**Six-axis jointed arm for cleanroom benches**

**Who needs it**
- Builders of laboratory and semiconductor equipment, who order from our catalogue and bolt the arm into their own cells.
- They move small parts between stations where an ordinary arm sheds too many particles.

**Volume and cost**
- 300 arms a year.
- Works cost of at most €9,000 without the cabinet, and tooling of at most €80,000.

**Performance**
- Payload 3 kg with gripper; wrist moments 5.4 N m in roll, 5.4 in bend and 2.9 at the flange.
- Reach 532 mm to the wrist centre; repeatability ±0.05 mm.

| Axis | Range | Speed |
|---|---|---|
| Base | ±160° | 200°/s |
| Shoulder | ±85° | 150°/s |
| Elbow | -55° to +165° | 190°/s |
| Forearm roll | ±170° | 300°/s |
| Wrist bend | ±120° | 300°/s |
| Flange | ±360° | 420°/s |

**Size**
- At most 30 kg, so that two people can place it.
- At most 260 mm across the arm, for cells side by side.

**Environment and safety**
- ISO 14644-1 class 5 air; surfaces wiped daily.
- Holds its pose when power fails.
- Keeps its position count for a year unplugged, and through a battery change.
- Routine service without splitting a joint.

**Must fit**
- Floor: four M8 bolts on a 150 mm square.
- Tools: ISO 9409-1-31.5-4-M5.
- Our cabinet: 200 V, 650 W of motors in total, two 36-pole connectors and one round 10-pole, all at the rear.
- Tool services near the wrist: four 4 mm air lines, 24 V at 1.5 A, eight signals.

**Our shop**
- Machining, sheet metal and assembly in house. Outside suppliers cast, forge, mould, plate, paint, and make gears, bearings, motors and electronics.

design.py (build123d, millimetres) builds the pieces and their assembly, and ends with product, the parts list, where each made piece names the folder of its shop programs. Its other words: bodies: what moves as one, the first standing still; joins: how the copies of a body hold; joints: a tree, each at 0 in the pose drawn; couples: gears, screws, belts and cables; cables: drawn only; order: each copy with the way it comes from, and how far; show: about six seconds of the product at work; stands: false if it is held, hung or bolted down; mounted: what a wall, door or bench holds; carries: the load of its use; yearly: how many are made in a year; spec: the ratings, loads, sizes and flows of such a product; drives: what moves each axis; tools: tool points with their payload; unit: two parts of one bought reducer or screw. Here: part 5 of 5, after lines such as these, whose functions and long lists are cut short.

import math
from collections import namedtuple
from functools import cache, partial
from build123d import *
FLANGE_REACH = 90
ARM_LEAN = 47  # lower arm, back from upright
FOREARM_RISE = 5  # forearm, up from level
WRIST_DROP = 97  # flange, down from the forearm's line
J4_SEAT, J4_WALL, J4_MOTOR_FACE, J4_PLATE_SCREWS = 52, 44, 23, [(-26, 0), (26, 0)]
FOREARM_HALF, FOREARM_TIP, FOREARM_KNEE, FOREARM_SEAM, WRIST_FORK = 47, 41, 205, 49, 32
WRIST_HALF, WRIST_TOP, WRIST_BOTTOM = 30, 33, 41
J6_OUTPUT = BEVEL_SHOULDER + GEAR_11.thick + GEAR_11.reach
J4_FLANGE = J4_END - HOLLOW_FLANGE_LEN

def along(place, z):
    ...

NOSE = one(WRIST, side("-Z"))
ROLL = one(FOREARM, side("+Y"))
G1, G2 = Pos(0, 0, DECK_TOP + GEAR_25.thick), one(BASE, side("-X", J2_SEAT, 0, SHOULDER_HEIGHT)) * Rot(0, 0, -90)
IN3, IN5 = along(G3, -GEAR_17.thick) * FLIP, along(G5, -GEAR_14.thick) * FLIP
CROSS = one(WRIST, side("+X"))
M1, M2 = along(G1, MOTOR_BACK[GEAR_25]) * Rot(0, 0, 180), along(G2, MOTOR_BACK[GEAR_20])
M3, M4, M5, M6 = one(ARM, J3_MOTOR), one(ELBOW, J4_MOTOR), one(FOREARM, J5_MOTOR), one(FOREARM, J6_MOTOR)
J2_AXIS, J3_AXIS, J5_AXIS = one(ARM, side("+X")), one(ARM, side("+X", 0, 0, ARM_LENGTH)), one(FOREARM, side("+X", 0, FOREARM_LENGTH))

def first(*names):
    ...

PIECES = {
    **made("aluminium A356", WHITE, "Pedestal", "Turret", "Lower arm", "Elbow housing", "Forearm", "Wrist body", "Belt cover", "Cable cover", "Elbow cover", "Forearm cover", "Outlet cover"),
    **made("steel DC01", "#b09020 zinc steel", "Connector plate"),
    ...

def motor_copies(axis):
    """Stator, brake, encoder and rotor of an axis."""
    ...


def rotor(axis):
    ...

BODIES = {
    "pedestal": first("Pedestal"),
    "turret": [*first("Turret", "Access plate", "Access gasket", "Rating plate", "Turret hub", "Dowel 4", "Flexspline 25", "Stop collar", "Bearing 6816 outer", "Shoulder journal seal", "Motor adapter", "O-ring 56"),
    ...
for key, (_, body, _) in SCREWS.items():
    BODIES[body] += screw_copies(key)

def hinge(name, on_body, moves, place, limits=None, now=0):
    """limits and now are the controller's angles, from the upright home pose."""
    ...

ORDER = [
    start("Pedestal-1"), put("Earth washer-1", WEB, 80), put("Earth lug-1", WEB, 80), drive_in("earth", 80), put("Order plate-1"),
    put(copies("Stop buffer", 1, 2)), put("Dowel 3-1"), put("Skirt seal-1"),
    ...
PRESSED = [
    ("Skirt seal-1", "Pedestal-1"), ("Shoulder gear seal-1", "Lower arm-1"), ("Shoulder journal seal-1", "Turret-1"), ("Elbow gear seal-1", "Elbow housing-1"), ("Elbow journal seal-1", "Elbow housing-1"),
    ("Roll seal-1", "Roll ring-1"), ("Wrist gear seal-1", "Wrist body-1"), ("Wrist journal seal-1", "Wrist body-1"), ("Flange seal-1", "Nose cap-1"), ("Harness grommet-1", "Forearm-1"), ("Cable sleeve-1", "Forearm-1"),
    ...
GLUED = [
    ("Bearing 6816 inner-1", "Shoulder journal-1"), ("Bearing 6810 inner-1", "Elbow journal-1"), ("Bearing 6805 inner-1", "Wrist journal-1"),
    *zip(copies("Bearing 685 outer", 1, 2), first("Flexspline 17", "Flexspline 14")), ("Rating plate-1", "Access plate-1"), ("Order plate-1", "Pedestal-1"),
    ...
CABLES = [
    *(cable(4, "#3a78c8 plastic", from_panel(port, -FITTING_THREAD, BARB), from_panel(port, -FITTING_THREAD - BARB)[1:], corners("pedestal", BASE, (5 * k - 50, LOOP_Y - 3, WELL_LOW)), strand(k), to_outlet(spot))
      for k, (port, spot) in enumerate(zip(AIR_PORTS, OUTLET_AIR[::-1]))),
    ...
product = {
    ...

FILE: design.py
    "pieces": PIECES,
    "bodies": BODIES,
    "joins": [*([*pair, "press"] for pair in PRESSED), *([*pair, "glue"] for pair in GLUED), ["Battery-1", "Battery clip-1", "snap"], ["Cable tie-1", "Harness bracket-1", "tie"]],
    "joints": [
        hinge("J1", "pedestal", "turret", G1, (-160, 160)),
        hinge("J2", "turret", "lower arm", J2_AXIS, (-85, 85), ARM_LEAN),
        hinge("J3", "lower arm", "elbow", J3_AXIS, (-55, 165), FOREARM_RISE - ARM_LEAN),
        hinge("J4", "elbow", "forearm", along(ROLL, J4_FLANGE), (-170, 170)),
        hinge("J5", "forearm", "wrist", J5_AXIS, (-120, 120), -WRIST_DROP),
        hinge("J6", "wrist", "flange", along(NOSE, J6_OUTPUT), (-360, 360)),
        *(hinge(name, link, name, place) for name, link, place in (
            ("J1 rotor", "pedestal", M1), ("J2 rotor", "turret", M2), ("J3 input", "lower arm", IN3), ("J3 rotor", "lower arm", M3), ("J4 input", "elbow", along(ROLL, J4_SEAT)), ("J4 rotor", "elbow", M4),
            ("J5 input", "forearm", IN5), ("J5 rotor", "forearm", M5), ("J6 input", "wrist", along(NOSE, WRIST_BOTTOM)), ("cross shaft", "wrist", along(CROSS, WRIST_FORK)), ("J6 rotor", "forearm", M6))),
    ],
    "couples": [
        *({"follows": follows, "drive": drive, "ratio": ratio, "between": between, "unit": True} for follows, drive, ratio, between in (
            ("J1 rotor", "J1", -100, first("Wave generator 25", "Flexspline 25")), ("J2 rotor", "J2", 160, first("Wave generator 20", "Flexspline 20")),
            ("J3 input", "J3", 120, first("Wave generator 17", "Flexspline 17")), ("J4 input", "J4", -50, first("Hollow wave generator", "Hollow flexspline")),
            ("J5 input", "J5", 80, first("Wave generator 14", "Flexspline 14")), ("J6 input", "J6", -50, first("Wave generator 11", "Flexspline 11")))),
        {"follows": "J3 rotor", "drive": "J3 input", "between": ["Motor pulley-1", "Pulley-1"], "belt": "Long belt-1"},
        {"follows": "J4 rotor", "drive": "J4 input", "between": first("Roll motor pulley", "Roll gear pulley"), "belt": "Roll belt-1"},
        {"follows": "J5 rotor", "drive": "J5 input", "between": ["Motor pulley-2", "Pulley-2"], "belt": "Bend belt-1"},
        {"follows": "cross shaft", "drive": "J6 input", "ratio": -1, "between": ["Mitre gear-1", "Mitre gear-2"]},
        {"follows": "J6 rotor", "drive": "cross shaft", "between": ["Motor pulley-3", "Pulley-3"], "belt": "Long belt-2"},
    ],
    # Rated: the motor's 0.64, 0.32 or 0.16 N m through its ratio at 70%, or the gear's limit for average torque if that is less (J2, J5). Peak: the gear's limit.
    # J4: the belt doubles the motor's torque to 0.31 N m, of which the hollow shaft's drag takes 0.1 and the roll seal 0.03; 50:1 gives 8.5, with the motor at 5000 rpm.
    "drives": [
        {"joint": f"J{axis}", "by": [motor_copies(axis)[0], rotor(axis)], "rated": rated, "peak": peak, "speed": speed, "brake": True, **({"with": "J5"} if axis == 6 else {})}
        for axis, rated, peak, speed in ((1, 44, 110, 200), (2, 64, 120, 150), (3, 26, 70, 190), (4, 8.5, 25, 300), (5, 7.7, 19, 300), (6, 5.2, 8.3, 420))
    ],
    "tools": [{"on": "Tool flange-1", "at": list(along(NOSE, FLANGE_REACH).position), "payload_kg": 3}],
    "cables": CABLES,
    "order": ORDER,
    "show": [
        {"move": {"J1": -55, "J2": -80, "J3": 45, "J5": 37}, "seconds": 1.4},
        {"move": {"J2": -102, "J3": 40, "J5": 64, "J6": 90}, "seconds": 0.8},
        {"move": {"J1": 110, "J2": -62, "J3": 70, "J4": 90, "J5": 140, "J6": -180}, "seconds": 1.6},
        {"move": {"J2": -97, "J3": 45, "J4": 0, "J5": 54, "J6": 0}, "seconds": 1},
        {"move": {"J1": 0, "J2": 0, "J3": 0, "J5": 0}, "seconds": 1.4},
    ],
    "stands": False,
    "mounted": ["Pedestal-1"],
    "carries": [{"on": ["Tool flange-1"], "newtons": 30}],
    "spec": {
        "grams": 27000,
        "volts": 200, "watts": 650, "mates": [["Tool flange-1", "PCD 31.5"], ["Pedestal-1", "holes 150"]],
        "loads": [{"joint": f"J{axis}", "newton_metres": moment} for axis, moment in enumerate((50, 90, 40, 5.4, 5.4, 2.9), 1)],
    },
}
